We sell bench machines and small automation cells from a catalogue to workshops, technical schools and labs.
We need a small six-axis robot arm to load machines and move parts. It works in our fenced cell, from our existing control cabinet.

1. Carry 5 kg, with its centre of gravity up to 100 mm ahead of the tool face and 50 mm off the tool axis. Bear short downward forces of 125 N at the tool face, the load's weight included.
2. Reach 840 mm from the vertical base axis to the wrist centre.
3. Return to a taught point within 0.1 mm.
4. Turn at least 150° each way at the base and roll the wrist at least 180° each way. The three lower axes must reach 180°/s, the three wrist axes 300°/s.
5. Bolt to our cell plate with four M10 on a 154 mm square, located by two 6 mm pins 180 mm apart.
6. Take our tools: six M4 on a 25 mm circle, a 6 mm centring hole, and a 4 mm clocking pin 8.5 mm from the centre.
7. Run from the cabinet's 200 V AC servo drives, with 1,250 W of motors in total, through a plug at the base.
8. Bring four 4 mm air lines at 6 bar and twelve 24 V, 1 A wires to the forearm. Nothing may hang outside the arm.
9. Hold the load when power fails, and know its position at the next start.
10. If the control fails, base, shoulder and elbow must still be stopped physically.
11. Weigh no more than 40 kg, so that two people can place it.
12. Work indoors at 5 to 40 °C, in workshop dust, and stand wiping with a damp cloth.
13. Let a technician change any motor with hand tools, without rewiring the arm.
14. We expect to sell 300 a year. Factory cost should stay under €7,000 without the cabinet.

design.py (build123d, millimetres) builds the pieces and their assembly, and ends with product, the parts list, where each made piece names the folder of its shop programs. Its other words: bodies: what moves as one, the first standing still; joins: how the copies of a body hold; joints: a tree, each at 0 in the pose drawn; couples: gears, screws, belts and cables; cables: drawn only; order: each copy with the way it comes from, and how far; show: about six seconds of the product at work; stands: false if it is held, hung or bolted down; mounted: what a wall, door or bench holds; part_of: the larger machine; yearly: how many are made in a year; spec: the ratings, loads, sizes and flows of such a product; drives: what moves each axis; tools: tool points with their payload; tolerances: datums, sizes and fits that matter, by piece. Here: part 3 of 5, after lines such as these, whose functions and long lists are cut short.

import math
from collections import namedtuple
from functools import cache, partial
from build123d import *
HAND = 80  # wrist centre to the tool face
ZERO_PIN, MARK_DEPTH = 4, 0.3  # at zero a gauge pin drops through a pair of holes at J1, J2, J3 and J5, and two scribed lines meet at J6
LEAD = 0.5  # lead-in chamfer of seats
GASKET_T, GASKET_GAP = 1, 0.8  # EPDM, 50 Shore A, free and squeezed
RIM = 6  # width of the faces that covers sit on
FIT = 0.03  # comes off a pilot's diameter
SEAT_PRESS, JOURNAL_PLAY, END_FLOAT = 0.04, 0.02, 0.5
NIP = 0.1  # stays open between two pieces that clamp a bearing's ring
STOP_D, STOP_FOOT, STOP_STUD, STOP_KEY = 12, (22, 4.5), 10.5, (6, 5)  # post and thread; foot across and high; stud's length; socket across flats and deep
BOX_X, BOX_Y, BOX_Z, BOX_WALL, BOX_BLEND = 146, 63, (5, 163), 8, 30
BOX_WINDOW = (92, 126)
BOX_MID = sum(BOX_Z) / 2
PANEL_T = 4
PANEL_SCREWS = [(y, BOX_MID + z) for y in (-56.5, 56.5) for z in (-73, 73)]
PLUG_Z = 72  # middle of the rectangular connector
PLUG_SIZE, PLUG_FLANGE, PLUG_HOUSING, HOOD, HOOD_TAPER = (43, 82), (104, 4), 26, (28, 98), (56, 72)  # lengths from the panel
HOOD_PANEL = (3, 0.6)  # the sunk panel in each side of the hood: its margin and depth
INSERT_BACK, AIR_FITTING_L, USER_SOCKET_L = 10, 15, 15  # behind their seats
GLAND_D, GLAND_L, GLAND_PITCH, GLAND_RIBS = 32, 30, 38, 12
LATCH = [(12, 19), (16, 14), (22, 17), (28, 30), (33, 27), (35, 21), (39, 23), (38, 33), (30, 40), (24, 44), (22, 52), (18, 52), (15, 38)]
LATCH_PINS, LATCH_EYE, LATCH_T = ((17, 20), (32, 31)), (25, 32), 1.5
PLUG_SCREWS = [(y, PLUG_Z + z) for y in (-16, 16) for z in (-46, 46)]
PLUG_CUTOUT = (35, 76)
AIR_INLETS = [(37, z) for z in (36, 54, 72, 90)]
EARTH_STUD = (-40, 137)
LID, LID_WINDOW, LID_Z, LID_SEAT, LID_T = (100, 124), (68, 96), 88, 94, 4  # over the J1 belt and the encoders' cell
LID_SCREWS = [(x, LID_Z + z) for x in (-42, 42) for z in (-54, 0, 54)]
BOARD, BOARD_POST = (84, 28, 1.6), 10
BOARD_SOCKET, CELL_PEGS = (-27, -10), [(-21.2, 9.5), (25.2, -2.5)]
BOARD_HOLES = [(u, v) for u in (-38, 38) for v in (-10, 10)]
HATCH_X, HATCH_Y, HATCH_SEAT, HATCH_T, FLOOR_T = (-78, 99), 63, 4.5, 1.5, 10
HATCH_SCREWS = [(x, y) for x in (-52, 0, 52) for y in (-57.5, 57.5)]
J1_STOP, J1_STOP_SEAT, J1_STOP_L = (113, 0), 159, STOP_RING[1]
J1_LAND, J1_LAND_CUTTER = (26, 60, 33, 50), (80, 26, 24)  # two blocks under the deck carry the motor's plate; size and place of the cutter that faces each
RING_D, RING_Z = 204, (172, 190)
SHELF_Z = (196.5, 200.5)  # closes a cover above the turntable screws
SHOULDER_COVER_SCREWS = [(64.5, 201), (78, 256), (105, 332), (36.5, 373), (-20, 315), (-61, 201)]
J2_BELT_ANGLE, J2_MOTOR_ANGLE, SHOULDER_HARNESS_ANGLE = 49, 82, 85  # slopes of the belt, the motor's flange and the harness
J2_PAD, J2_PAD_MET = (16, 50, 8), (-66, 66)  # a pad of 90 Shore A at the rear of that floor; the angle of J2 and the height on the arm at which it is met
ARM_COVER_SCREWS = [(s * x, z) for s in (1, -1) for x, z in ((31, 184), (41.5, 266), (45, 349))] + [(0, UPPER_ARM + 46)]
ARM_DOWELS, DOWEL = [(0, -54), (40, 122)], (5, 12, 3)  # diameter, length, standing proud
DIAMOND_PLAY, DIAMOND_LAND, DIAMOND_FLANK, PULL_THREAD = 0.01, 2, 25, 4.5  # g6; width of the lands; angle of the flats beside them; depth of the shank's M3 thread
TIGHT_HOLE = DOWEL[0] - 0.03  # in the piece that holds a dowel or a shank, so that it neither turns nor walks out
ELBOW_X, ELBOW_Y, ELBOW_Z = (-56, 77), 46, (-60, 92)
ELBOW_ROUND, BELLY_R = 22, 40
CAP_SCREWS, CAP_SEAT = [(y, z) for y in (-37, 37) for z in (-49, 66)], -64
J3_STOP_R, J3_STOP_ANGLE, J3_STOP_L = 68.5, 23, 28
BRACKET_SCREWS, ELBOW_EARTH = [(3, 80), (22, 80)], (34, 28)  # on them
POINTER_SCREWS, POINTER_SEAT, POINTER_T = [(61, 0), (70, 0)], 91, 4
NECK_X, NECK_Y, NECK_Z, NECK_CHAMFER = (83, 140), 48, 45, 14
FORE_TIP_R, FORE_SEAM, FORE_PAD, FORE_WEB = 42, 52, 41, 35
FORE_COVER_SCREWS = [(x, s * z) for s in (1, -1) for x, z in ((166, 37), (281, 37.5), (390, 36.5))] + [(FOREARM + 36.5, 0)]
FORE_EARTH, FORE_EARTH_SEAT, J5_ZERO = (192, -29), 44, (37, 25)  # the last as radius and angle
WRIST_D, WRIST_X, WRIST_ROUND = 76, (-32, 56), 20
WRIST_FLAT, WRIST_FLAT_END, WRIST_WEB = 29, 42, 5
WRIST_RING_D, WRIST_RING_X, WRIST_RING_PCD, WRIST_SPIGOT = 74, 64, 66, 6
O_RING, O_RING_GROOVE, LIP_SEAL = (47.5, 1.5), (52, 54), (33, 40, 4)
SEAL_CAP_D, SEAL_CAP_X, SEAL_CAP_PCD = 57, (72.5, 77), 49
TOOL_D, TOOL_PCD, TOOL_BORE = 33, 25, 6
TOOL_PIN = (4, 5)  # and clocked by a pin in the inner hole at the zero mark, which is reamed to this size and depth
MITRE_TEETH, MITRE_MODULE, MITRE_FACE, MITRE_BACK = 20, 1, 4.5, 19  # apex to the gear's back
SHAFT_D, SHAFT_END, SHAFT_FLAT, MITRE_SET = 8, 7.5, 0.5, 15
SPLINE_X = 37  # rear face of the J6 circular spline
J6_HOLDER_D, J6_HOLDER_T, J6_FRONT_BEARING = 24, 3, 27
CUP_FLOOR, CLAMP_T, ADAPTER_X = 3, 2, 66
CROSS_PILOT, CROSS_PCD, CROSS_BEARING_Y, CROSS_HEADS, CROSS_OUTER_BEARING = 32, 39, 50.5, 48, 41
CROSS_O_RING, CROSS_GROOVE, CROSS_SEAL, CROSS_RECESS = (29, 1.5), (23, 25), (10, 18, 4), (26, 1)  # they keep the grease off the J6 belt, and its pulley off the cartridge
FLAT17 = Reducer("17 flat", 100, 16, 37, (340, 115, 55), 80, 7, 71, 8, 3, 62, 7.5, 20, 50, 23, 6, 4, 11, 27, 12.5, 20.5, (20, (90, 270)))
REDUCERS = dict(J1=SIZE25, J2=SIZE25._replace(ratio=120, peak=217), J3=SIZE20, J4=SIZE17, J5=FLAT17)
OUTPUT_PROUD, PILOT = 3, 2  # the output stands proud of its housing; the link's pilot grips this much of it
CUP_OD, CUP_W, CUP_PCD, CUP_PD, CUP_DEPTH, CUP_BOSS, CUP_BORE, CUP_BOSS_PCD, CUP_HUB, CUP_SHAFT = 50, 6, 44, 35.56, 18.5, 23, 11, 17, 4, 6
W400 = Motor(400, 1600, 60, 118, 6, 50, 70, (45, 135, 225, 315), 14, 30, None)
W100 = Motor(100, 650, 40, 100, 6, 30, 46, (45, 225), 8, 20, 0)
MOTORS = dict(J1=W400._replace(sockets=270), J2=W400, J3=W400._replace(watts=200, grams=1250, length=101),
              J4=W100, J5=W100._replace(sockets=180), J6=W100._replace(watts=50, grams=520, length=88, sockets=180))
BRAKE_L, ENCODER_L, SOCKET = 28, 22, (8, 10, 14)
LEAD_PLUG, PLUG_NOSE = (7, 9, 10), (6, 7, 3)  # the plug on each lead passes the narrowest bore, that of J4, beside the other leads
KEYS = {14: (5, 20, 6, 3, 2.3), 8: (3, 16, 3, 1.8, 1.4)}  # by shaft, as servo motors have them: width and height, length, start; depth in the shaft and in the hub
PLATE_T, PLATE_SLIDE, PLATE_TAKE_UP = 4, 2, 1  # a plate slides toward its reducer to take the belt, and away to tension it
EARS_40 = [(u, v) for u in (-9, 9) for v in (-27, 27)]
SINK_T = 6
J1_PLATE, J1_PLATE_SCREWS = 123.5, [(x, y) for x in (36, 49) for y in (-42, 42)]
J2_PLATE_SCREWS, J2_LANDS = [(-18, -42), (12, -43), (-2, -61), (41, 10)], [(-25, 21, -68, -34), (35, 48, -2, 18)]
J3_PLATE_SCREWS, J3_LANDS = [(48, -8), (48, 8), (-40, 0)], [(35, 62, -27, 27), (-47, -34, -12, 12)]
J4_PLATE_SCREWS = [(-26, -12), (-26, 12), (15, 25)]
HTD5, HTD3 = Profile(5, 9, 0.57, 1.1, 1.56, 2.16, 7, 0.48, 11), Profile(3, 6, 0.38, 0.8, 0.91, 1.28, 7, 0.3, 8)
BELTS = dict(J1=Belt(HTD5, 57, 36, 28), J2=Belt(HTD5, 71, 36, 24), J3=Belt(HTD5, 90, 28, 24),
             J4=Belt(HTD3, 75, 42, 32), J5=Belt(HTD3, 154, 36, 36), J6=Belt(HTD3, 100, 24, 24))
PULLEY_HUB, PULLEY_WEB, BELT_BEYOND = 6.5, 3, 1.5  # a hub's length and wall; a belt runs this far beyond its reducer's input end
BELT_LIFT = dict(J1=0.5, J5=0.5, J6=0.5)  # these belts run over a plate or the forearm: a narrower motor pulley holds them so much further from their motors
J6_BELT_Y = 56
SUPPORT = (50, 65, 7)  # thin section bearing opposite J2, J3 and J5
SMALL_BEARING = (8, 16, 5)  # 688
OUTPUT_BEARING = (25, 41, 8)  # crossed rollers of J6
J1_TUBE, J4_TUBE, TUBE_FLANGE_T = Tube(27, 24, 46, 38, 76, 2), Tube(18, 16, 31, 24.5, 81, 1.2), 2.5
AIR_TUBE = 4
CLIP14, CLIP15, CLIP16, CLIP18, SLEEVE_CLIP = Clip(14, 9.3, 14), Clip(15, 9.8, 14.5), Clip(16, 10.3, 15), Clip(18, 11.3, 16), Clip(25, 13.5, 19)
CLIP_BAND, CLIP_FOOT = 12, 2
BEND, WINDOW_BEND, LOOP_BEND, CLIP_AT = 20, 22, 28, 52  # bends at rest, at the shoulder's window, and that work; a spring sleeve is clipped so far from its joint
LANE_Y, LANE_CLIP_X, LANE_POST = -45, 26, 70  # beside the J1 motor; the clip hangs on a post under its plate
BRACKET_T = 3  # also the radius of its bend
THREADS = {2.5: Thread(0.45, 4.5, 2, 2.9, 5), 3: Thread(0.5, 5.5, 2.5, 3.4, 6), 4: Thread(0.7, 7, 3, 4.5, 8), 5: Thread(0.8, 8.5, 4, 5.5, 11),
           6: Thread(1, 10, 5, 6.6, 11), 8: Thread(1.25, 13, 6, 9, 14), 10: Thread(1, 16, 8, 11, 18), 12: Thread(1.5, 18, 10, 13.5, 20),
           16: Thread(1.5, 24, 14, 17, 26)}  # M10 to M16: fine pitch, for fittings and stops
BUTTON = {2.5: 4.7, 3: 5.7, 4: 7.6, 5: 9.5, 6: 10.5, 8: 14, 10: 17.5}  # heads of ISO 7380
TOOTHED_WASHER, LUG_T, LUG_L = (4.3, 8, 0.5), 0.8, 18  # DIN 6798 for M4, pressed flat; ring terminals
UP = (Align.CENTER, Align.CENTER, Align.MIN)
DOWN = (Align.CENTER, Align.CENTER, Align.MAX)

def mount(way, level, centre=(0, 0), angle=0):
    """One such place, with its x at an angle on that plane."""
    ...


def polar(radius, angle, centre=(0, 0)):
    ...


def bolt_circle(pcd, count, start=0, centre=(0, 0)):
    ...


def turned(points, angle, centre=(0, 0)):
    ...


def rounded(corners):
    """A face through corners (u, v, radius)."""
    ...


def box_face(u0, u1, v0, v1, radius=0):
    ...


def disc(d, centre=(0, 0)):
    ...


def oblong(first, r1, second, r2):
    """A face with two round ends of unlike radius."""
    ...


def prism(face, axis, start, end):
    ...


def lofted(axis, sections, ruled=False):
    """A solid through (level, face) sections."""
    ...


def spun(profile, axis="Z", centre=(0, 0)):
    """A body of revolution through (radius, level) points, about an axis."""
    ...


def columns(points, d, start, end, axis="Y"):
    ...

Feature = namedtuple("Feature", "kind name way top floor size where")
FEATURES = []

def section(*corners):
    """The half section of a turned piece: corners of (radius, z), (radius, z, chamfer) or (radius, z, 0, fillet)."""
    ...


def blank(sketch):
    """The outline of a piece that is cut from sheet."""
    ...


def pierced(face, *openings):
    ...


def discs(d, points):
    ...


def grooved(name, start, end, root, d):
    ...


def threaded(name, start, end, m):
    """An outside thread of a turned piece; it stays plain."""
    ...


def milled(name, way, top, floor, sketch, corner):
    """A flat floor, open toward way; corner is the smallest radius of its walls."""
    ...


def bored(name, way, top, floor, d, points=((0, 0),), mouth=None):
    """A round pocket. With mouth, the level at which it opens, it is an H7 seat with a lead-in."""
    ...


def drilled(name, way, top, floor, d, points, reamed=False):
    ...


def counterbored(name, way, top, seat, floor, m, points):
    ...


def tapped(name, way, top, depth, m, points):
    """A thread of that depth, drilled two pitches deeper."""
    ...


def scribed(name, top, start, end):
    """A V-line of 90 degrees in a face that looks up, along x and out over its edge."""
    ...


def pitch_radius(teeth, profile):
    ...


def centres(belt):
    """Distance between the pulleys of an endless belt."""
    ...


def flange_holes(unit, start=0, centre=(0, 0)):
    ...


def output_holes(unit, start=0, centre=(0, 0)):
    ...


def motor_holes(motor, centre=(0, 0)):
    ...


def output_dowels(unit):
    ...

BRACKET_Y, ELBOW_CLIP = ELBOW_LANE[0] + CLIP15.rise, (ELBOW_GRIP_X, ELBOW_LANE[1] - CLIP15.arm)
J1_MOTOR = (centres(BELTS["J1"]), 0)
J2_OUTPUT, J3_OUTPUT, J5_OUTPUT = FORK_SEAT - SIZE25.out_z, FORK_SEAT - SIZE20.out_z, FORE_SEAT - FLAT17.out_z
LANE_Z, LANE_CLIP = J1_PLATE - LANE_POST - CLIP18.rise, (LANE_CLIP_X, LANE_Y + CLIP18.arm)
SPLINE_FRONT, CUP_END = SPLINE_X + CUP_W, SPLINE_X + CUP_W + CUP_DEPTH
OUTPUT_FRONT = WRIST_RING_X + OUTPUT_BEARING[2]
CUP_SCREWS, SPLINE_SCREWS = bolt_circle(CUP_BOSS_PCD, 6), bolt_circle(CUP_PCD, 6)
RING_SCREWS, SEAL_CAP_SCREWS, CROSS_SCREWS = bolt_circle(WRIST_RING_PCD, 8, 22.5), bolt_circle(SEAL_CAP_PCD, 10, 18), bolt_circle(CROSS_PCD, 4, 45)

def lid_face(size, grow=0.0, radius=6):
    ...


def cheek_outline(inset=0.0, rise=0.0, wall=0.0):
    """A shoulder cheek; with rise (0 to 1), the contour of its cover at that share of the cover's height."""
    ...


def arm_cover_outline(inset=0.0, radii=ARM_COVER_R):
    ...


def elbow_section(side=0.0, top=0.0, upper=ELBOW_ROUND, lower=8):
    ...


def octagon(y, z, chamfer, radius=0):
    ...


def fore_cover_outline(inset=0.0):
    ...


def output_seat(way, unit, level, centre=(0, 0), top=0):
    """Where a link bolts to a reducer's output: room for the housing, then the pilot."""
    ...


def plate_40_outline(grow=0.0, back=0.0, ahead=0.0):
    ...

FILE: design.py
def cable_tube(tube):
    """Lines the spinning bore of a reducer with a face on which the harness slides. Its flange lies on z = 0."""
    bore, r = tube.bore / 2, tube.od / 2
    with BuildPart() as liner:
        revolve(section((bore, -tube.length, (r - bore) / 2), (r, -tube.length), (r, 0), (tube.flange / 2, 0), (tube.flange / 2, TUBE_FLANGE_T, 0.3), (bore, TUBE_FLANGE_T, tube.mouth)), Axis.Z)
        drilled("fixing screws", "+Z", TUBE_FLANGE_T, -1, THREADS[3].clear, bolt_circle(tube.pcd, 3, 15))
    return liner.part


def make_j1_cable_tube():
    return cable_tube(J1_TUBE)


def make_j4_cable_tube():
    return cable_tube(J4_TUBE)


def tip_radius(teeth, profile):
    return pitch_radius(teeth, profile) - profile.land


def groove_flank(teeth, profile):
    """One side of a groove on +x: the centre of its root's arc, the two ends of the flank, the centre of the tip's arc, and where that runs into the rim."""
    rim = tip_radius(teeth, profile)
    root = (rim - profile.depth + profile.root, 0)
    foot, beside = (polar(r, 90 + profile.flare, root) for r in (profile.root, profile.root + profile.tip))
    along = Vector(beside).dot(Vector(polar(1, profile.flare)))
    flank = math.sqrt(along ** 2 + (rim - profile.tip) ** 2 - math.hypot(*beside) ** 2) - along
    tip = polar(flank, profile.flare, beside)
    return root, foot, polar(flank, profile.flare, foot), tip, tuple(c * rim / (rim - profile.tip) for c in tip)


def belt_grooves(teeth, profile, top, floor):
    """HTD grooves with round roots, flared flanks and round tips, the first one on +x."""
    rim, (_, foot, head, _, end) = tip_radius(teeth, profile), groove_flank(teeth, profile)
    FEATURES.append(Feature("teeth", "belt grooves", "+Z" if top > floor else "-Z", top, floor, (teeth, rim, profile), None))
    with BuildSketch(mode=Mode.PRIVATE) as groove:
        with BuildLine():
            ThreePointArc(foot, (rim - profile.depth, 0), (foot[0], -foot[1]))
            for s in (1, -1):
                flank = Line((foot[0], s * foot[1]), (head[0], s * head[1]))
                tip = TangentArc(flank @ 1, (end[0], s * end[1]), tangent=flank % 1)
                Polyline(tip @ 1, (rim + 1, s * end[1]), (rim + 1, 0))
        make_face()
    tool = prism(groove.sketch_local.face(), "Z", floor, top)
    add([tool.rotate(Axis.Z, 360 * k / teeth) for k in range(teeth)], mode=Mode.SUBTRACT)


def reducer_pulley(joint):
    """Centred on the reducer's input end, which lies on z = 0."""
    unit, (profile, _, teeth, _) = REDUCERS[joint], BELTS[joint]
    tip, heads, top, low = tip_radius(teeth, profile), unit.in_pcd / 2 + 3.5, profile.face / 2 - BELT_BEYOND, -profile.face / 2 - BELT_BEYOND
    with BuildPart() as pulley:
        revolve(section((heads, low), (tip, low, 0.3), (tip, top, 0.3), (unit.in_d / 2, top, 0.3), (unit.in_d / 2, 0), (unit.bore / 2, 0), (unit.bore / 2, -PULLEY_WEB), (heads, -PULLEY_WEB)), Axis.Z)
        drilled("fixing screws", "-Z", -PULLEY_WEB, 1, THREADS[3].clear, bolt_circle(unit.in_pcd, 6))
        belt_grooves(teeth, profile, low, top)
    return pulley.part


def make_pulley_25():
    return reducer_pulley("J2")


def make_pulley_20():
    return reducer_pulley("J3")


def make_pulley_17():
    return reducer_pulley("J4")


def make_pulley_17_flat():
    return reducer_pulley("J5")


def stop_post(length):
    """Its foot stands on z = 0, and is screwed down by the socket in its end."""
    r, foot, high, pitch = STOP_D / 2, STOP_FOOT[0] / 2 - 0.05, STOP_FOOT[1], THREADS[STOP_D].pitch
    top, (key, deep) = high + length, STOP_KEY
    with BuildPart() as post:
        revolve(section((0, -STOP_STUD), (r, -STOP_STUD, 1), (r, 0), (foot, 0, 0.3), (foot, high, LEAD), (r, high), (r, top, LEAD), (0, top)), Axis.Z)
        grooved("thread relief", -1.5 * pitch, 0, STOP_D - 1.5 * pitch, STOP_FOOT[0])
        threaded("stud", -STOP_STUD, -1.5 * pitch, STOP_D)
        drilled("socket", "+Z", top, top - deep - 1, key, [(0, 0)])
        add(hexagon(key, top - deep, top).rotate(Axis.Z, 30), mode=Mode.SUBTRACT)
    return post.part


def make_j1_stop_post():
    return stop_post(J1_STOP_L)


def make_j3_stop_post():
    return stop_post(J3_STOP_L)


# ================================================================ wrist; z runs from the wrist centre along each piece's axis
def make_wrist_housing():
    (rear, front), r, floor = WRIST_X, WRIST_D / 2, SPLINE_X - J6_HOLDER_T
    with BuildPart() as housing:
        revolve(section((0, rear), (r, rear, 0, WRIST_ROUND), (r, front, LEAD), (CUP_OD / 2, front, 1), (CUP_OD / 2, floor), (J6_HOLDER_D / 2, floor, LEAD), (J6_HOLDER_D / 2, 6), (0, 6)), Axis.Z)
        for way, side in (("+Y", 1), ("-Y", -1)):
            milled("flat", way, side * r, side * WRIST_FLAT, box_face(-50, 50, rear - 20, WRIST_FLAT_END, 11), 11)
        output_seat("+Y", FLAT17, J5_OUTPUT, top=WRIST_FLAT)
        drilled("J5 output screws", "+Y", J5_OUTPUT, J5_OUTPUT - WRIST_WEB - 1, THREADS[4].clear, output_holes(FLAT17, 90))
        drilled("J5 output dowels", "+Y", J5_OUTPUT, J5_OUTPUT - DOWEL[1] / 2, TIGHT_HOLE, turned(output_dowels(FLAT17), 90), reamed=True)
        bored("gear room", "-Y", -WRIST_FLAT, J5_OUTPUT - WRIST_WEB, CROSS_PILOT - 1)
        bored("cartridge seat", "-Y", -WRIST_FLAT, 1 - MITRE_BACK, CROSS_PILOT, mouth=-WRIST_FLAT)
        tapped("cartridge screws", "-Y", -WRIST_FLAT, 7, 3, CROSS_SCREWS)
        drilled("J5 zero pin", "-Y", -WRIST_FLAT, 4.5 - WRIST_FLAT, ZERO_PIN, [polar(J5_ZERO[0], J5_ZERO[1] + 90)], reamed=True)
        tapped("grease plug", "-Z", rear, -rear - CROSS_PILOT / 2 + 3, 5, [(0, 0)])
        tapped("circular spline screws", "+Z", floor, 6, 3, SPLINE_SCREWS)
        tapped("wrist ring screws", "+Z", front, 8, 3, RING_SCREWS)
    return housing.part


def bearing_bores(rear, second, front):
    """Corners of the seats for two small ball bearings, from the front back to the rear."""
    seat, width = SMALL_BEARING[1] / 2, SMALL_BEARING[2]
    return (seat, front, 0.3), (seat, second), (seat - 1, second), (seat - 1, rear + width), (seat, rear + width), (seat, rear, 0.3)


def make_cross_cartridge():
    """Journal of the wrist opposite the J5 reducer; it carries the J6 pulley shaft."""
    pilot, journal, collar = (CROSS_PILOT - FIT) / 2, (SUPPORT[0] - JOURNAL_PLAY) / 2, CROSS_BEARING_Y + END_FLOAT
    recess, floor, seal = CROSS_RECESS[0] / 2, FORE_SEAM - CROSS_RECESS[1], CROSS_SEAL[1] / 2
    with BuildPart() as cartridge:
        revolve(section((pilot, MITRE_BACK, LEAD), (pilot, WRIST_FLAT), (journal, WRIST_FLAT, LEAD), (journal, collar), (journal + 2, collar), (journal + 2, FORE_SEAM),
                        (recess, FORE_SEAM), (recess, floor), (seal, floor, 0.3), (seal, floor - CROSS_SEAL[2]), *bearing_bores(MITRE_BACK, CROSS_OUTER_BEARING, floor - CROSS_SEAL[2])), Axis.Z)
        grooved("O-ring groove", *CROSS_GROOVE, CROSS_PILOT - 1.6 * CROSS_O_RING[1], CROSS_PILOT)
        counterbored("fixing screws", "+Z", FORE_SEAM, CROSS_HEADS, WRIST_FLAT - 1, 3, CROSS_SCREWS)
    return cartridge.part


def shaft_flat(d, start, end):
    milled("flat for a set screw", "+X", d / 2, d / 2 - SHAFT_FLAT, box_face(-d - 3, d + 3, start, end, 1.6), 1.6)


def make_j6_pulley_shaft():
    profile, _, teeth, _ = BELTS["J6"]
    r, tip, collar, head = SHAFT_D / 2, tip_radius(teeth, profile), CROSS_OUTER_BEARING + SMALL_BEARING[2], J6_BELT_Y - profile.face / 2
    with BuildPart() as shaft:
        revolve(section((0, SHAFT_END), (r, SHAFT_END, LEAD), (r, collar), (CROSS_SEAL[0] / 2, collar, 0.3), (CROSS_SEAL[0] / 2, head), (tip, head), (tip, head + profile.face, 0.3), (0, head + profile.face)), Axis.Z)
        belt_grooves(teeth, profile, head + profile.face, head)
        shaft_flat(SHAFT_D, MITRE_SET - 2.5, MITRE_SET + 2.5)
    return shaft.part


def make_j6_bearing_holder():
    r, flange = (J6_HOLDER_D - FIT) / 2, CUP_OD / 2 - 0.2
    with BuildPart() as holder:
        revolve(section((r, MITRE_BACK, LEAD), (r, SPLINE_X - J6_HOLDER_T), (flange, SPLINE_X - J6_HOLDER_T, LEAD), (flange, SPLINE_X), *bearing_bores(MITRE_BACK, J6_FRONT_BEARING, SPLINE_X)), Axis.Z)
        drilled("circular spline screws", "+Z", SPLINE_X, SPLINE_X - J6_HOLDER_T - 1, THREADS[3].clear, SPLINE_SCREWS)
    return holder.part


def make_j6_input_shaft():
    r, hub, end = SHAFT_D / 2, SPLINE_X - CUP_HUB, SPLINE_FRONT - 0.2
    with BuildPart() as shaft:
        revolve(section((0, SHAFT_END), (r, SHAFT_END, LEAD), (r, hub - 1), (r + 1, hub - 1), (r + 1, hub), (CUP_SHAFT / 2, hub), (CUP_SHAFT / 2, end, 0.3), (0, end)), Axis.Z)
        tapped("end screw", "+Z", end, 6.5, 3, [(0, 0)])
        shaft_flat(SHAFT_D, MITRE_SET - 2.5, MITRE_SET + 2.5)
        shaft_flat(CUP_SHAFT, hub + 0.3, SPLINE_X)
    return shaft.part


def make_wrist_ring():
    face, spigot, seat, boss = WRIST_X[1], (CUP_OD - FIT) / 2, OUTPUT_BEARING[1] / 2, SEAL_CAP_X[0] - NIP
    with BuildPart() as ring:
        revolve(section((seat - 1.5, face - WRIST_SPIGOT), (spigot, face - WRIST_SPIGOT, LEAD), (spigot, face), (WRIST_RING_D / 2, face, 0.3), (WRIST_RING_D / 2, WRIST_RING_X, 0.3),
                        (SEAL_CAP_D / 2, WRIST_RING_X), (SEAL_CAP_D / 2, boss, 0.3), (seat, boss, 0.3), (seat, WRIST_RING_X), (seat - 1.5, WRIST_RING_X)), Axis.Z)
        grooved("O-ring groove", *O_RING_GROOVE, O_RING[0] + 0.05, CUP_OD)
        counterbored("fixing screws", "+Z", WRIST_RING_X, WRIST_RING_X - 3, face - 1, 3, RING_SCREWS)
        tapped("holes for tool brackets", "+Z", WRIST_RING_X, 4.5, 3, turned(RING_SCREWS, 22.5))
        tapped("seal cap screws", "+Z", boss, 6.5, 2.5, SEAL_CAP_SCREWS)
    return ring.part


def make_seal_cap():
    (rear, front), spigot, seal = SEAL_CAP_X, (OUTPUT_BEARING[1] - FIT) / 2, LIP_SEAL[1] / 2
    with BuildPart() as cap:
        revolve(section((seal - 2, OUTPUT_FRONT), (spigot, OUTPUT_FRONT), (spigot, rear), (SEAL_CAP_D / 2, rear, 0.3), (SEAL_CAP_D / 2, front, LEAD), (seal, front, 0.3),
                        (seal, front - LIP_SEAL[2]), (seal - 2, front - LIP_SEAL[2])), Axis.Z)
        counterbored("fixing screws", "+Z", front, front - 2, rear - 1, 2.5, SEAL_CAP_SCREWS)
        tapped("jacking holes", "+Z", front, front - rear + 1, 2.5, turned(SEAL_CAP_SCREWS[::2], 18))
        scribed("J6 zero mark", front, seal + 1, SEAL_CAP_D / 2 + 1)
    return cap.part


def make_tool_flange():
    journal = OUTPUT_BEARING[0] / 2
    with BuildPart() as flange:
        revolve(section((0, ADAPTER_X), (journal, ADAPTER_X, LEAD), (journal, OUTPUT_FRONT), (journal + 2.2, OUTPUT_FRONT), (journal + 2.2, OUTPUT_FRONT + 0.5),
                        (TOOL_D / 2, OUTPUT_FRONT + 0.5), (TOOL_D / 2, HAND, 0.8), (0, HAND)), Axis.Z)
        drilled("centring hole", "+Z", HAND, HAND - 6, TOOL_BORE, [(0, 0)], reamed=True)
        tapped("tool screws", "+Z", HAND, 4.5, 4, bolt_circle(TOOL_PCD, 6, 30))
        tapped("flexspline screws", "+Z", HAND, HAND - ADAPTER_X + 1.5, 3, CUP_SCREWS)
        drilled("pin hole", "+Z", HAND, HAND - TOOL_PIN[1], TOOL_PIN[0], CUP_SCREWS[:1], reamed=True)
        scribed("J6 zero mark", HAND, TOOL_PCD / 2, TOOL_D / 2 + 1)
    return flange.part

def make_cup_adapter():
    """Between the flexspline and the tool flange; the two clamp the output bearing."""
    journal, pilot, end = OUTPUT_BEARING[0] / 2, CUP_BORE / 2, CUP_END - CUP_FLOOR + 0.5
    with BuildPart() as adapter:
        revolve(section((0, end), (pilot, end, 0.3), (pilot, CUP_END), (CUP_BOSS / 2, CUP_END), (journal + 2.2, CUP_END + 1.2), (journal + 2.2, WRIST_RING_X), (journal, WRIST_RING_X), (journal, ADAPTER_X - NIP, 0.3), (0, ADAPTER_X - NIP)), Axis.Z)
        drilled("flexspline screws", "+Z", ADAPTER_X - NIP, CUP_END - 1, THREADS[3].clear, CUP_SCREWS)
    return adapter.part


# ================================================================ pieces cut from sheet; they lie on z = 0
def slots(points, angle):
    """For M4 screws; the plate slides along the belt, at that angle from the reducer to the motor, until the belt is tight."""
    return [oblong(polar(-PLATE_TAKE_UP, angle, p), THREADS[4].clear / 2, polar(PLATE_SLIDE, angle, p), THREADS[4].clear / 2) for p in points]


def pilot_hole(motor, centre=(0, 0)):
    return [disc(motor.pilot + 0.3, centre)]


def motor_threads(motor, centre=(0, 0), thickness=SINK_T):
    tapped("motor screws", "+Z", thickness, thickness + 1.5, 4, motor_holes(motor, centre))


def make_cup_clamp_ring():
    with BuildPart() as ring:
        extrude(blank(pierced(disc(CUP_BOSS + 1), [disc(CUP_BORE - 1)], discs(THREADS[3].clear - 0.2, CUP_SCREWS))), CLAMP_T)
    return ring.part


def make_j1_motor_plate():
    """Open toward the reducer's pulley, so that it comes off with the harness in place."""
    end, half, wide = J1_MOTOR[0] + W400.frame / 2, W400.frame / 2 + 1, J1_LAND[3] - 1.5
    side = [(end, half, 5), (J1_LAND[1] + 2, wide, 10), (LANE_CLIP_X - 8, wide, 5), (LANE_CLIP_X - 8, 0, 0)]
    outline = rounded([*side[:-1], *((x, -y, r) for x, y, r in side[-2::-1])])
    pulley = disc(2 * (pitch_radius(BELTS["J1"].driven, HTD5) + PLATE_SLIDE + 1))
    with BuildPart() as plate:
        extrude(blank(pierced(outline, [pulley], pilot_hole(W400, J1_MOTOR), slots(J1_PLATE_SCREWS, 0))), SINK_T, dir=(0, 0, 1))
        motor_threads(W400, J1_MOTOR)
        tapped("clip post", "+Z", SINK_T, SINK_T + 2, 5, [LANE_CLIP])
    return plate.part


def make_j2_motor_plate():
    half = W400.frame / 2
    outline = rounded([(-half, half, 6), (half, half, 6), (half, 21, 3), (48, 17, 5), (50, -3, 5), (half, -9, 4), (half, -half, 10), (23, -70, 6), (-26, -70, 6), (-half, -half, 10)])
    with BuildPart() as plate:
        extrude(blank(pierced(outline, pilot_hole(W400), slots(J2_PLATE_SCREWS, 180 + J2_BELT_ANGLE - J2_MOTOR_ANGLE))), SINK_T)
        motor_threads(W400)
    return plate.part


def make_j4_motor_plate():
    """It covers the motor alone: from the cap's opening, both strands and the reducer's pulley stay in sight and in reach."""
    half, (back, _), (u, v) = W100.frame / 2 + 1, J4_PLATE_SCREWS[0], J4_PLATE_SCREWS[-1]
    outline = rounded([(back - 7, -half, 10), (0, -half, 20), (half, 3 - half, 6), (half + 1, v + 5, 4), (u - 9, v + 5, 6), (back - 7, half, 10)])
    with BuildPart() as plate:
        extrude(blank(pierced(outline, pilot_hole(W100), slots(J4_PLATE_SCREWS, 180))), SINK_T)
        motor_threads(W100)
    return plate.part


def make_motor_plate_60():
    half, (_, front, _, wide), (back, _, _, narrow) = W400.frame / 2, *J3_LANDS
    side = [(front, wide, 6), (half, half, 6), (-half, half, 6), (-half, narrow + 6, 4), (back - 1.5, narrow - 4, 5)]
    with BuildPart() as plate:
        extrude(blank(pierced(rounded([*side, *((u, -v, r) for u, v, r in side[::-1])]), pilot_hole(W400), slots(J3_PLATE_SCREWS, 180))), SINK_T)
        motor_threads(W400)
    return plate.part


def make_motor_plate_40():
    with BuildPart() as plate:
        extrude(blank(pierced(plate_40_outline(), pilot_hole(W100), slots(EARS_40, 180))), PLATE_T)
        motor_threads(W100, thickness=PLATE_T)
    return plate.part


def panel_outline():
    return box_face(1 - BOX_Y, BOX_Y - 1, BOX_Z[0] + 1, BOX_Z[1] - 1, 4)


def make_connector_panel():
    wide, high = PLUG_CUTOUT[0] / 2, PLUG_CUTOUT[1] / 2
    with BuildPart() as panel:
        extrude(blank(pierced(panel_outline(), discs(THREADS[4].clear, PANEL_SCREWS), [box_face(-wide, wide, PLUG_Z - high, PLUG_Z + high, 3)])), PANEL_T)
        tapped("connector screws and earth stud", "+Z", PANEL_T, PANEL_T + 1.5, 4, [*PLUG_SCREWS, EARTH_STUD])
        tapped("air inlets", "+Z", PANEL_T, PANEL_T + 2, 10, AIR_INLETS)
    return panel.part


def make_side_lid():
    with BuildPart() as lid:
        extrude(blank(pierced(lid_face(LID, -0.5), discs(THREADS[4].clear, LID_SCREWS))), LID_T)
        tapped("board posts", "+Z", LID_T, LID_T + 1.5, 3, turned(BOARD_HOLES, 90, (0, LID_Z)))
    return lid.part


def bracket_faces(bend):
    """The flange and the leg of the clip bracket, unrolled along x, with a bend of that length between them. The flange's x is the elbow's y, from the leg's inner face."""
    (_, middle), (last, _), inner = *BRACKET_SCREWS, BRACKET_Y + BRACKET_T
    clip = (BRACKET_T - bend - (ELBOW_CLIP[0] - ELBOW_X[0] - BRACKET_T), ELBOW_CLIP[1])
    low, high, tip = middle - 6, middle + 5, clip[0] - CLIP_BAND / 2
    flange = rounded([(BRACKET_T, low, 0), (last - inner + 5, low, 3), (last - inner + 5, high, 3), (BRACKET_T, high, 0)])
    leg = rounded([(BRACKET_T - bend, high, 0), (tip, high - 3, 4), (tip, clip[1] - 7, 4), (clip[0] + 7, clip[1] - 7, 4), (clip[0] + 7, low, 2), (BRACKET_T - bend, low, 0)])
    return pierced(flange, discs(THREADS[4].clear, [(y - inner, z) for y, z in BRACKET_SCREWS])), leg, (low, high), clip


def make_clip_bracket():
    """An angle that reaches from the elbow's rim in to the harness; its leg is bent up about y."""
    flange, leg, (low, high), clip = bracket_faces(0)
    centre = (BRACKET_T, 2 * BRACKET_T)
    with BuildPart() as bracket:
        extrude(flange, BRACKET_T, dir=(0, 0, 1))
        add(prism((pierced(disc(4 * BRACKET_T, centre), [disc(2 * BRACKET_T, centre)]) & box_face(-BRACKET_T, BRACKET_T, 0, centre[1])).face(), "Y", low, high))
        extrude(Plane((0, 0, 3 * BRACKET_T), (0, 0, -1), (1, 0, 0)) * leg, BRACKET_T, dir=(-1, 0, 0))
        tapped("harness clip", "-X", -BRACKET_T, BRACKET_T + 2, 5, [(clip[1], 3 * BRACKET_T - clip[0])])
    return bracket.part


def make_j2_pad():
    with BuildPart() as pad:
        extrude(blank(box_face(-J2_PAD[0] / 2, J2_PAD[0] / 2, -J2_PAD[1] / 2, J2_PAD[1] / 2, 2)), J2_PAD[2])
    return pad.part


def hatch_outline():
    return box_face(HATCH_X[0] + 0.5, HATCH_X[1] - 0.5, 0.5 - HATCH_Y, HATCH_Y - 0.5, 9)


def make_bottom_hatch():
    with BuildPart() as hatch:
        extrude(blank(pierced(hatch_outline(), discs(THREADS[3].clear, HATCH_SCREWS))), HATCH_T)
    return hatch.part


def make_zero_pointer():
    (rear, _), (front, _) = POINTER_SCREWS
    with BuildPart() as pointer:
        extrude(blank(pierced(rounded([(rear - 6, -7, 3), (front + 4, -7, 3), (NECK_X[0] - 0.5, 0, 1), (front + 4, 7, 3), (rear - 6, 7, 3)]), discs(THREADS[3].clear, POINTER_SCREWS))), POINTER_T)
    return pointer.part


def gasket(outline, opening, screws, m):
    with BuildPart() as sheet:
        extrude(blank(pierced(outline, [pierced(opening, discs(2 * m + 2, screws))], discs(THREADS[m].clear, screws))), GASKET_T, dir=(0, 0, 1))
    return sheet.part


def make_shoulder_gasket():
    outline = cheek_outline(0.7) & box_face(-120, 120, RING_Z[1] + GASKET_GAP, 400)
    return gasket((outline - box_face(-54, 57, RING_Z[1] - 5, SHELF_Z[0] - 0.5, 3)).face(), (cheek_outline(RIM) & box_face(-120, 120, SHELF_Z[1], 400)).face(), SHOULDER_COVER_SCREWS, 4)


def make_upper_arm_gasket():
    return gasket(arm_cover_outline(0.5), arm_cover_outline(RIM), ARM_COVER_SCREWS, 4)


def make_forearm_gasket():
    return gasket(fore_cover_outline(0.3), fore_cover_outline(RIM - 1), FORE_COVER_SCREWS, 3)


def make_elbow_gasket():
    return gasket(elbow_section(0.3, 0.3), elbow_section(RIM + 0.5, RIM + 0.5, ELBOW_ROUND - RIM, 4), CAP_SCREWS, 4)


def make_panel_gasket():
    wide, high = BOX_WINDOW[0] / 2 + 1, BOX_WINDOW[1] / 2 + 1
    return gasket(panel_outline(), box_face(-wide, wide, BOX_MID - high, BOX_MID + high, 6), PANEL_SCREWS, 4)


def make_lid_gasket():
    return gasket(lid_face(LID, -0.5), lid_face(LID_WINDOW, 1), LID_SCREWS, 4)


def make_hatch_gasket():
    return gasket(hatch_outline(), box_face(HATCH_X[0] + RIM, HATCH_X[1] - 5, RIM - HATCH_Y, HATCH_Y - RIM, 8), HATCH_SCREWS, 3)


def make_battery_board():
    with BuildPart() as board:
        extrude(pierced(box_face(-BOARD[0] / 2, BOARD[0] / 2, -BOARD[1] / 2, BOARD[1] / 2), discs(3.2, BOARD_HOLES), discs(2.6, CELL_PEGS)), BOARD[2])
    return board.part


# ================================================================ bought parts
def hexagon(flats, low, high):
    return prism(rounded([(*p, 0) for p in bolt_circle(flats / math.cos(math.pi / 6), 6, 30)]), "Z", low, high)


def tube(bore, d, low, high):
    return spun([(bore / 2, low), (d / 2, low), (d / 2, high), (bore / 2, high)])


@cache
def make_screw(standard, m, length):
    """ISO 4762 cap screws, ISO 7380 button heads and ISO 4026 set screws."""
    r, head, key, tip = m / 2, THREADS[m].head / 2, THREADS[m].key, 0.1 * m
    crown, top = {"ISO4762": ([(head, 0), (head, 0.9 * m), (head - tip, m)], m), "ISO7380": ([(BUTTON[m] / 2, 0), (BUTTON[m] / 2, 0.08 * m), (0.43 * BUTTON[m], 0.25 * m), (0.45 * m, 0.55 * m)], 0.55 * m), "ISO4026": ([], 0)}[standard]
    with BuildPart() as screw:
        add(spun([(0, -length), (r - tip, -length), (r, tip - length), (r, 0), *crown, (0, top)]))
        add(hexagon(key if standard == "ISO4762" else 0.6 * m if crown else m / 2, top - 0.4 * m, top), mode=Mode.SUBTRACT)
    return screw.part


def make_washer_screw(length, washer):
    """An M4 cap screw with a captive washer, whose underside lies on z = 0."""
    with BuildPart() as screw:
        add([Pos(0, 0, washer[2]) * make_screw("ISO4762", 4, length), prism(disc(washer[1]), "Z", 0, washer[2])])
    return screw.part


def make_key(width, length):
    with BuildPart() as key:
        with BuildSketch():
            SlotOverall(length, width)
        extrude(amount=width)
    return key.part


def make_washer(bore, d, width):
    with BuildPart() as washer:
        add(tube(bore, d, 0, width))
    return washer.part


def bearing_rings(size):
    """The inner ring with its raceway, and the outer ring with the rolling elements that run in it."""
    bore, d, width = size
    split = (bore + (d - bore) / 3 if size == SMALL_BEARING else (bore + d) / 2 - 2) / 2
    race = [(split, 0), (split, 0.25 * width), (split - 0.6, 0.35 * width), (split - 0.6, 0.65 * width), (split, 0.75 * width), (split, width)]
    with BuildPart() as inner:
        add(spun([(bore / 2, width), (bore / 2, 0), *race]))
    with BuildPart() as outer:
        add(spun([(d / 2, width), (d / 2, 0), *((r + 0.05, z) for r, z in race)]))
    return inner.part, outer.part


def make_nut():
    with BuildPart() as nut:
        add(hexagon(7, 0, 3.2))
        Hole(2)
    return nut.part


def make_dowel():
    with BuildPart() as dowel:
        Cylinder(DOWEL[0] / 2, DOWEL[1], align=UP)
        chamfer(dowel.edges().filter_by(GeomType.CIRCLE), 0.5)
    return dowel.part


def make_diamond_pin():
    """Its head stands on z = 0, with the lands toward +y and -y."""
    head, r, slope = DOWEL[1] / 2, (DOWEL[0] - DIAMOND_PLAY) / 2, math.tan(math.radians(DIAMOND_FLANK))
    tip = math.sqrt(r ** 2 - (DIAMOND_LAND / 2) ** 2) + DIAMOND_LAND / 2 / slope
    with BuildPart() as dowel:
        add(spun([(0, 0), (r - LEAD, 0), (r, LEAD), (r, head), (0, head)]))
        with BuildSketch():
            Polygon((tip * slope, 0), (0, tip), (-tip * slope, 0), (0, -tip))
        extrude(amount=head, mode=Mode.INTERSECT)
        add(spun([(0, head), (DOWEL[0] / 2 - LEAD / 2, head), (DOWEL[0] / 2, head + LEAD), (DOWEL[0] / 2, DOWEL[1]), (0, DOWEL[1])]))
        add(columns([(0, 0)], 3, DOWEL[1] - PULL_THREAD, DOWEL[1], "Z"), mode=Mode.SUBTRACT)
    return dowel.part


def make_standoff(m, length, stud):
    with BuildPart() as post:
        add(hexagon(THREADS[m].head, 0, length))
        Cylinder(m / 2, stud, align=DOWN)
        add(columns([(0, 0)], m, length - 2 * m, length, "Z"), mode=Mode.SUBTRACT)
    return post.part


def make_o_ring(size):
    with BuildPart() as ring:
        Torus(sum(size) / 2, size[1] / 2)
    return ring.part


def make_lip_seal(size):
    """Its rubber case is sold 0.2 over its bore."""
    shaft, d, width = size[0] / 2, size[1] / 2 + 0.1, size[2]
    with BuildPart() as seal:
        add(spun([(d, 0), (d, width), (shaft + 0.6, width), (shaft - 0.1, 1), (shaft + 1, 0.8), (shaft + 1.4, width - 1), (d - 1, width - 1), (d - 1, 0)]))
    return seal.part


def cup_of(unit):
    """Radius, open end and tooth width of the flexspline in a housed reducer."""
    return 0.35 * unit.body, 3 - unit.depth, 0.1 * unit.body


def flange_threads(unit):
    return flange_holes(unit, 180 / unit.n)


def make_reducer_housing(unit):
    (cup, low, _), body, top, out, shaft = cup_of(unit), unit.body / 2, unit.out_z - OUTPUT_PROUD, unit.out_d / 2 + 0.1, unit.in_d / 2 + 0.1
    with BuildPart() as housing:
        add(spun([(shaft, -unit.depth), (body - LEAD, -unit.depth), (body, LEAD - unit.depth), (body, 0), (unit.od / 2, 0), (unit.od / 2, unit.flange), (body, unit.flange), (body, top),
                  (out, top), (out, unit.out_z - 9.1), (cup + 0.1, unit.out_z - 9.1), (cup + 0.1, low), (shaft, low)]))
        add(columns(flange_holes(unit), THREADS[unit.m].clear, 0, unit.flange, "Z") + columns(flange_threads(unit), unit.m, 0, unit.flange, "Z"), mode=Mode.SUBTRACT)
    return housing.part


def make_reducer_output(unit):
    (cup, low, _), out, hole, hub = cup_of(unit), unit.out_d / 2, unit.bore / 2 + 2.1, unit.out_z - 9
    with BuildPart() as output:
        add(spun([(hole, hub), (cup - 0.6, hub), (cup - 0.6, low + 0.5), (cup, low + 0.5), (cup, hub), (out, hub), (out, unit.out_z - LEAD), (out - LEAD, unit.out_z), (hole, unit.out_z)]))
        add(columns(output_holes(unit), unit.out_m, unit.out_z - 8.2, unit.out_z, "Z") + columns(output_dowels(unit), DOWEL[0], unit.out_z - DOWEL[1] / 2 - 1, unit.out_z, "Z"), mode=Mode.SUBTRACT)
    return output.part


def make_reducer_input(unit):
    (cup, low, width), bore, end = cup_of(unit), unit.bore / 2, -unit.in_z
    with BuildPart() as shaft:
        add(spun([(bore, end), (unit.in_d / 2, end), (unit.in_d / 2, low + 0.5), (cup - 0.7, low + 0.5), (cup - 0.7, low + width), (bore + 2, low + width), (bore + 2, unit.out_z - 1), (bore, unit.out_z - 1)]))
        add(columns(bolt_circle(unit.in_pcd, 6), 3, end, end + 6.5, "Z"), mode=Mode.SUBTRACT)
    return shaft.part


def make_circular_spline():
    with BuildPart() as ring:
        add(tube(CUP_PD + 0.1, CUP_OD, SPLINE_X, SPLINE_FRONT))
        add(columns(SPLINE_SCREWS, 3.5, SPLINE_X, SPLINE_FRONT, "Z"), mode=Mode.SUBTRACT)
    return ring.part


def make_flexspline():
    r, boss, floor = CUP_PD / 2 - 0.1, CUP_BOSS / 2, CUP_END - CUP_FLOOR
    with BuildPart() as cup:
        add(spun([(r, SPLINE_X + 0.3), (r, CUP_END - 1.7), (r - 1.5, CUP_END - 0.2), (boss, CUP_END - 0.2), (boss, CUP_END), (CUP_BORE / 2, CUP_END), (CUP_BORE / 2, floor), (boss, floor),
                  (boss, CUP_END - 0.7), (r - 1.7, CUP_END - 0.7), (r - 0.6, CUP_END - 1.9), (r - 0.6, SPLINE_X + 0.3)]))
        add(columns(CUP_SCREWS, 3.5, floor, CUP_END, "Z"), mode=Mode.SUBTRACT)
    return cup.part


def make_wave_generator():
    r, hub = CUP_PD / 2 - 0.8, 7.3
    with BuildPart() as plug:
        add(spun([(CUP_SHAFT / 2, SPLINE_X - CUP_HUB), (hub, SPLINE_X - CUP_HUB), (hub, SPLINE_X + 0.5), (r, SPLINE_X + 0.5), (r, SPLINE_FRONT), (CUP_SHAFT / 2, SPLINE_FRONT)]))
        add(columns([(0, SPLINE_X - CUP_HUB / 2)], 3, 0, hub + 1, "X"), mode=Mode.SUBTRACT)
    return plug.part


def make_mitre_gear():
    """Straight teeth that run to the apex at the origin, the first one on +x."""
    r, m = MITRE_TEETH * MITRE_MODULE / 2, MITRE_MODULE
    cone, pressure, slope = r * math.sqrt(2), math.radians(20), math.sqrt(0.5)
    toe = 1 - MITRE_FACE / cone

    def flank(height, side, share):
        """A point of the involute on the back cone, drawn toward the apex."""
        angle = math.acos(min(cone * math.cos(pressure) / (cone + height), 1))
        half = (math.pi * m / 4 - 0.06) / cone + math.tan(pressure) - pressure - math.tan(angle) + angle
        return Vector(*polar(r + height * slope, side * math.degrees(half) / slope), r - height * slope) * share

    heights = (-1.4 * m, -0.8 * m, -0.4 * m, 0, 0.5 * m, m)
    ends = [[flank(h, side, share) for side in (1, -1) for h in heights[::side]] for share in (1, toe)]
    planes = [Plane((r * share, 0, r * share), z_dir=(1, 0, 1)) for share in (1, toe)]
    tooth = Solid.make_loft([Wire.make_polygon([p * (plane.origin.length / p.dot(plane.z_dir)) for p in end]) for end, plane in zip(ends, planes)], ruled=True)
    root, hub = (r - 1.25 * m * slope, r + 1.25 * m * slope), SMALL_BEARING[1] / 2
    with BuildPart() as gear:
        add(spun([(SHAFT_D / 2, root[1] * toe), (root[0] * toe, root[1] * toe), root, (hub, root[1] + root[0] - hub), (hub, MITRE_BACK - 0.5), (SHAFT_D / 2 + 1.2, MITRE_BACK - 0.5),
                  (SHAFT_D / 2 + 1.2, MITRE_BACK), (SHAFT_D / 2, MITRE_BACK)]))
        add([tooth.rotate(Axis.Z, 360 * k / MITRE_TEETH) for k in range(MITRE_TEETH)])
        add([column for axis in "XY" for column in columns([(0, MITRE_SET)], 3, 0, hub + 1, axis)], mode=Mode.SUBTRACT)
    return gear.part


def motor_case(motor, top, low):
    return prism(octagon(motor.frame / 2, motor.frame / 2, 0.32 * motor.frame, motor.frame / 6), "Z", low, top)


def make_motor_stator(motor):
    half, low = motor.frame / 2, ENCODER_L + BRAKE_L - motor.length
    with BuildPart() as stator:
        extrude(box_face(-half, half, -half, half, motor.frame / 10), -motor.flange)
        Cylinder(motor.pilot / 2, 2.5, align=UP)
        add(motor_case(motor, -motor.flange, low))
        Hole(motor.shaft / 2 + 0.05)
        add(columns([(0, 0)], half + 1, low, -motor.flange - 6, "Z") + columns(motor_holes(motor), THREADS[4].clear, -motor.flange - 1, 0, "Z"), mode=Mode.SUBTRACT)
    return stator.part


def make_motor_brake(motor):
    low = ENCODER_L - motor.length
    with BuildPart() as brake:
        add(motor_case(motor, low + BRAKE_L, low))
        add(columns([(0, 0)], motor.shaft + 0.1, low, 0, "Z") + columns([(0, 0)], 0.75 * motor.frame + 1, low, low + 5, "Z"), mode=Mode.SUBTRACT)
    return brake.part


def sockets(motor):
    """Mouths of the two keyed sockets, for power with brake and for the encoder; each looks along its z."""
    if motor.sockets is None:
        return [Pos(14, side * 12, -motor.length - SOCKET[0]) * Rot(180, 0, 0) for side in (1, -1)]
    return [Rot(0, 0, motor.sockets) * Pos((motor.frame + SOCKET[0]) / 2, side * (SOCKET[1] / 2 + 0.5), 2 + SOCKET[2] - motor.length) for side in (1, -1)]


def plug_nose(low, high):
    """One cut corner keys it."""
    u, v = PLUG_NOSE[0] / 2, PLUG_NOSE[1] / 2
    return prism(rounded([(-u, -v, 0), (u, -v, 0), (u, v - 1.5, 0), (u - 1.5, v, 0), (-u, v, 0)]), "Z", low, high)


def make_lead_plug():
    """Its socket's mouth lies on z = 0. Its latch is left off"""
    with BuildPart() as plug:
        extrude(box_face(-LEAD_PLUG[0] / 2, LEAD_PLUG[0] / 2, -LEAD_PLUG[1] / 2, LEAD_PLUG[1] / 2, 1), LEAD_PLUG[2])
        add(plug_nose(-PLUG_NOSE[2], 0))
    return plug.part


def make_motor_encoder(motor):
    with BuildPart() as encoder:
        add(motor_case(motor, ENCODER_L - motor.length, -motor.length))
        add(columns([(0, 0)], 0.75 * motor.frame + 1, 8 - motor.length, ENCODER_L - motor.length, "Z"), mode=Mode.SUBTRACT)
        with Locations(*sockets(motor)):
            Box(SOCKET[0] + 0.4, SOCKET[1], SOCKET[2], align=DOWN)
            add(plug_nose(-PLUG_NOSE[2], 0), mode=Mode.SUBTRACT)
    return encoder.part


def key_seat(motor):
    """The floor of the keyway in a motor's shaft."""
    _, length, start, depth, _ = KEYS[motor.shaft]
    return mount("+X", motor.shaft / 2 - depth, (0, start + length / 2), 90)


def make_motor_rotor(motor):
    r, drum, plate, tail = motor.shaft / 2, motor.frame / 4, 0.375 * motor.frame, -motor.length
    brake, magnets = tail + ENCODER_L, (tail + ENCODER_L + BRAKE_L + 1, -motor.flange - 7)
    with BuildPart() as rotor:
        add(spun([(0, tail + 10), (plate, tail + 10), (plate, tail + 11), (r, tail + 11), (r, brake + 1), (plate, brake + 1), (plate, brake + 4.7), (r, brake + 4.7),
                  (r, magnets[0]), (drum, magnets[0]), (drum, magnets[1]), (r, magnets[1]), (r, motor.shaft_l - LEAD), (r - LEAD, motor.shaft_l), (0, motor.shaft_l)]))
        add(key_seat(motor) * make_key(*KEYS[motor.shaft][:2]), mode=Mode.SUBTRACT)
    return rotor.part


def pulley_face(joint):
    """Between the flanges of a motor's pulley."""
    return BELTS[joint].profile.face - 2 * BELT_LIFT.get(joint, 0)


def pulley_hub(joint):
    """Radius of a motor pulley's hub, and the level and size of its two set screws."""
    shaft = MOTORS[joint].shaft
    return shaft / 2 + PULLEY_HUB, -pulley_face(joint) / 2 - 1 - PULLEY_HUB / 2, 4 if shaft > 10 else 3


def make_motor_pulley(joint):
    """Flanged, with its belt on z = 0, its hub below and its keyway on +x."""
    (profile, _, _, teeth), (hub, level, m), bore = BELTS[joint], pulley_hub(joint), MOTORS[joint].shaft
    tip, half, (key, *_, keyway) = tip_radius(teeth, profile), pulley_face(joint) / 2, KEYS[bore]
    with BuildPart() as pulley:
        Cylinder(tip, 2 * half)
        belt_grooves(teeth, profile, half, -half)
        add(tube(bore, 2 * hub, -half - 1 - PULLEY_HUB, -half))
        add([tube(bore, 2 * tip + 2 * profile.depth + 1, low, low + 1) for low in (half, -half - 1)])
        Hole(bore / 2)
        add(prism(box_face(0, bore / 2 + keyway, -key / 2, key / 2), "Z", -half - 1 - PULLEY_HUB, half + 1), mode=Mode.SUBTRACT)
        add([column for axis in "XY" for column in columns([(0, level)], m, 0, hub + 1, axis)], mode=Mode.SUBTRACT)
    return pulley.part


def make_belt(joint):
    """Round the driven pulley at the origin and the motor's on +x."""
    belt = BELTS[joint]
    profile, span, r1, r2 = belt.profile, centres(belt), pitch_radius(belt.driven, belt.profile), pitch_radius(belt.driver, belt.profile)
    lean = math.asin((r1 - r2) / span)
    wrap, run, length = r1 * (math.pi / 2 + lean), span * math.cos(lean), belt.teeth * profile.pitch

    def along(s, height):
        """The point that lies s along the loop from the driven pulley's far side, and height outside the pitch line."""
        s %= length
        side, s = (1, s) if s < length / 2 else (-1, length - s)
        if s < wrap:
            x, y = polar(r1 + height, 180 - math.degrees(s / r1))
        elif s < wrap + run:
            x, y = polar(s - wrap, -math.degrees(lean), polar(r1 + height, 90 - math.degrees(lean)))
        else:
            x, y = polar(r2 + height, math.degrees((length / 2 - s) / r2), (span, 0))
        return x, side * y

    root, depth = profile.root - 0.05, profile.depth - 0.3
    tooth = ((-root, 0), (-0.45 * root, depth), (0.45 * root, depth), (root, 0))
    inside = Wire.make_polygon([along(k * profile.pitch + s, -profile.land - h) for k in range(belt.teeth) for s, h in tooth])
    with BuildPart() as loop:
        extrude(Face(oblong((0, 0), r1 + profile.back, (span, 0), r2 + profile.back).outer_wire(), [inside]), profile.width / 2, both=True)
    return loop.part


def make_spring_sleeve():
    """Guides the harness out of a stub axle on the z axis and along +x to its clip; z = 0 is the clip's pad."""
    d, rise, _ = SLEEVE_CLIP
    with BuildPart() as sleeve:
        with BuildLine(Plane.XZ) as path:
            bend = CenterArc((LOOP_BEND, rise - LOOP_BEND), LOOP_BEND, 180, -90)
            Line(bend @ 1, bend @ 1 + (CLIP_AT + 8 - LOOP_BEND, 0, 0))
        with BuildSketch(Plane.XY.offset(rise - LOOP_BEND)):
            Circle(d / 2)
            Circle(d / 2 - 0.8, mode=Mode.SUBTRACT)
        sweep(path=path.line)
    return sleeve.part


def make_harness_clip(size):
    """A P-clip round a bundle along x, with its M5 screw at the origin."""
    centre, half = (size.arm, size.rise), CLIP_BAND / 2
    with BuildPart() as clip:
        add([prism(disc(2 * size.rise, centre), "X", -half, half), prism(box_face(-half, size.arm, 0, CLIP_FOOT), "X", -half, half)])
        add(columns([centre], size.bore, -half, half, "X") + columns([(0, 0)], 5.3, 0, CLIP_FOOT, "Z"), mode=Mode.SUBTRACT)
    return clip.part


def make_buffer():
    with BuildPart() as buffer:
        add(spun([(0, -6), (2, -6), (2, 0), (5, 0), (5, 6), (4, 8), (0, 8)]))
    return buffer.part


def make_air_fitting():
    with BuildPart() as fitting:
        add([hexagon(12, 0, 5), tube(AIR_TUBE, 9.5, 5, 11), tube(AIR_TUBE, 10, -7, 0), tube(AIR_TUBE, 8.6, -AIR_FITTING_L, -7)])
        Hole(AIR_TUBE / 2 + 0.1)
    return fitting.part


USER_INLET = mount("-Z", -USER_SOCKET_L)  # the mouth of the keyed socket at its back


def make_user_socket():
    with BuildPart() as socket:
        add(spun([(0, -USER_SOCKET_L), (8, -USER_SOCKET_L), (8, 0), (10, 0), (10, 4), (6, 4), (6, -5), (4.2, -5), (4.2, 3), (0, 3)]))
        add(USER_INLET * plug_nose(-PLUG_NOSE[2], 0), mode=Mode.SUBTRACT)
    return socket.part


def make_ring_terminal():
    with BuildPart() as terminal:
        extrude(pierced(oblong((0, 0), 4, (9, 0), 2), [disc(4.3)]), LUG_T, dir=(0, 0, 1))
        add(prism(pierced(disc(5, (0, 2.5)), [disc(3, (0, 2.5))]), "X", 8, LUG_L))
    return terminal.part


def plug_section(inset=0.0, high=PLUG_SIZE[1]):
    return box_face(inset - PLUG_SIZE[0] / 2, PLUG_SIZE[0] / 2 - inset, inset - high / 2, high / 2 - inset, 5 - inset / 2)


def latch_pins(pin):
    return columns([(s * pin[1], pin[0]) for s in (1, -1)], 4, -PLUG_SIZE[0] / 2 - 3, PLUG_SIZE[0] / 2 + 3, "X")


def make_plug_housing():
    """The panel side of the rectangular connector; z = 0 is the panel's face."""
    half = PLUG_SIZE[0] / 2
    with BuildPart() as housing:
        extrude(box_face(-half, half, -PLUG_FLANGE[0] / 2, PLUG_FLANGE[0] / 2, 4), PLUG_FLANGE[1])
        extrude(plug_section(), PLUG_HOUSING)
        add(latch_pins(LATCH_PINS[0]))
        add([prism(plug_section(4.5), "Z", 0, PLUG_HOUSING), *columns([(y, z - PLUG_Z) for y, z in PLUG_SCREWS], THREADS[4].clear, 0, PLUG_FLANGE[1], "Z")], mode=Mode.SUBTRACT)
    return housing.part


def make_plug_insert():
    """Its contacts' rear ends stand inside the base; its collar carries the seal."""
    with BuildPart() as insert:
        add([prism(plug_section(4.5), "Z", -INSERT_BACK, HOOD[0] + 8), prism(plug_section(1), "Z", PLUG_HOUSING, HOOD[0])])
    return insert.part


def make_plug_hood():
    sections = [(HOOD[0], PLUG_SIZE[1]), (HOOD_TAPER[0], PLUG_SIZE[1]), (HOOD[1], HOOD_TAPER[1])]
    (margin, depth), wide, narrow = HOOD_PANEL, PLUG_SIZE[1] / 2, HOOD_TAPER[1] / 2
    panel = rounded([(-wide, HOOD_TAPER[0], 0), (wide, HOOD_TAPER[0], 0), (narrow - margin, HOOD[1] - margin, 4), (margin - narrow, HOOD[1] - margin, 4)])
    with BuildPart() as hood:
        add(lofted("Z", [(z, plug_section(0, high)) for z, high in sections], ruled=True))
        add(latch_pins(LATCH_PINS[1]))
        add(lofted("Z", [(min(z, HOOD[1] - 4), plug_section(3, high)) for z, high in sections], ruled=True), mode=Mode.SUBTRACT)
        add(columns([(0, s * GLAND_PITCH / 2) for s in (1, -1)], 25, HOOD[1] - 5, HOOD[1], "Z"), mode=Mode.SUBTRACT)
        add([prism(panel, "X", s * (PLUG_SIZE[0] / 2 - depth), s * PLUG_SIZE[0]) for s in (1, -1)], mode=Mode.SUBTRACT)
    return hood.part


def make_plug_latch():
    side = pierced(rounded([(y, z, 0.8) for z, y in LATCH]), [disc(4, pin[::-1]) for pin in (*LATCH_PINS, LATCH_EYE)])
    inner, (z0, top), (z1, _) = PLUG_SIZE[0] / 2 + 0.5, LATCH[-2], LATCH[-3]
    with BuildPart() as latch:
        add([prism(side, "X", s * inner, s * (inner + LATCH_T)) for s in (1, -1)])
        add(prism(box_face(top - LATCH_T - 0.3, top - 0.3, z0 + 0.3, z1 - 0.3), "X", -inner, inner))
    return latch.part


def make_gland():
    r = GLAND_D / 2
    with BuildPart() as gland:
        add([hexagon(GLAND_D - 3, 0, 5), hexagon(GLAND_D - 3, 9, 15)])
        add([prism(box_face(r - 3, r - 0.4, -1.2, 1.2), "Z", 15, GLAND_L - 7).rotate(Axis.Z, 360 * k / GLAND_RIBS) for k in range(GLAND_RIBS)])
        add(spun([(0, -4), (12.5, -4), (12.5, 9), (r - 1.6, 9), (r - 1.6, GLAND_L - 6), (r - 3, GLAND_L - 2), (r - 6, GLAND_L), (0, GLAND_L)]))
        Hole(6.5)
    return gland.part


# ================================================================ where everything sits
AXIAL = Rot(0, 90, 0)  # turns a piece's z toward the tool
CROSS = mount("-Y", 0)  # turns it across the wrist, away from the J5 reducer
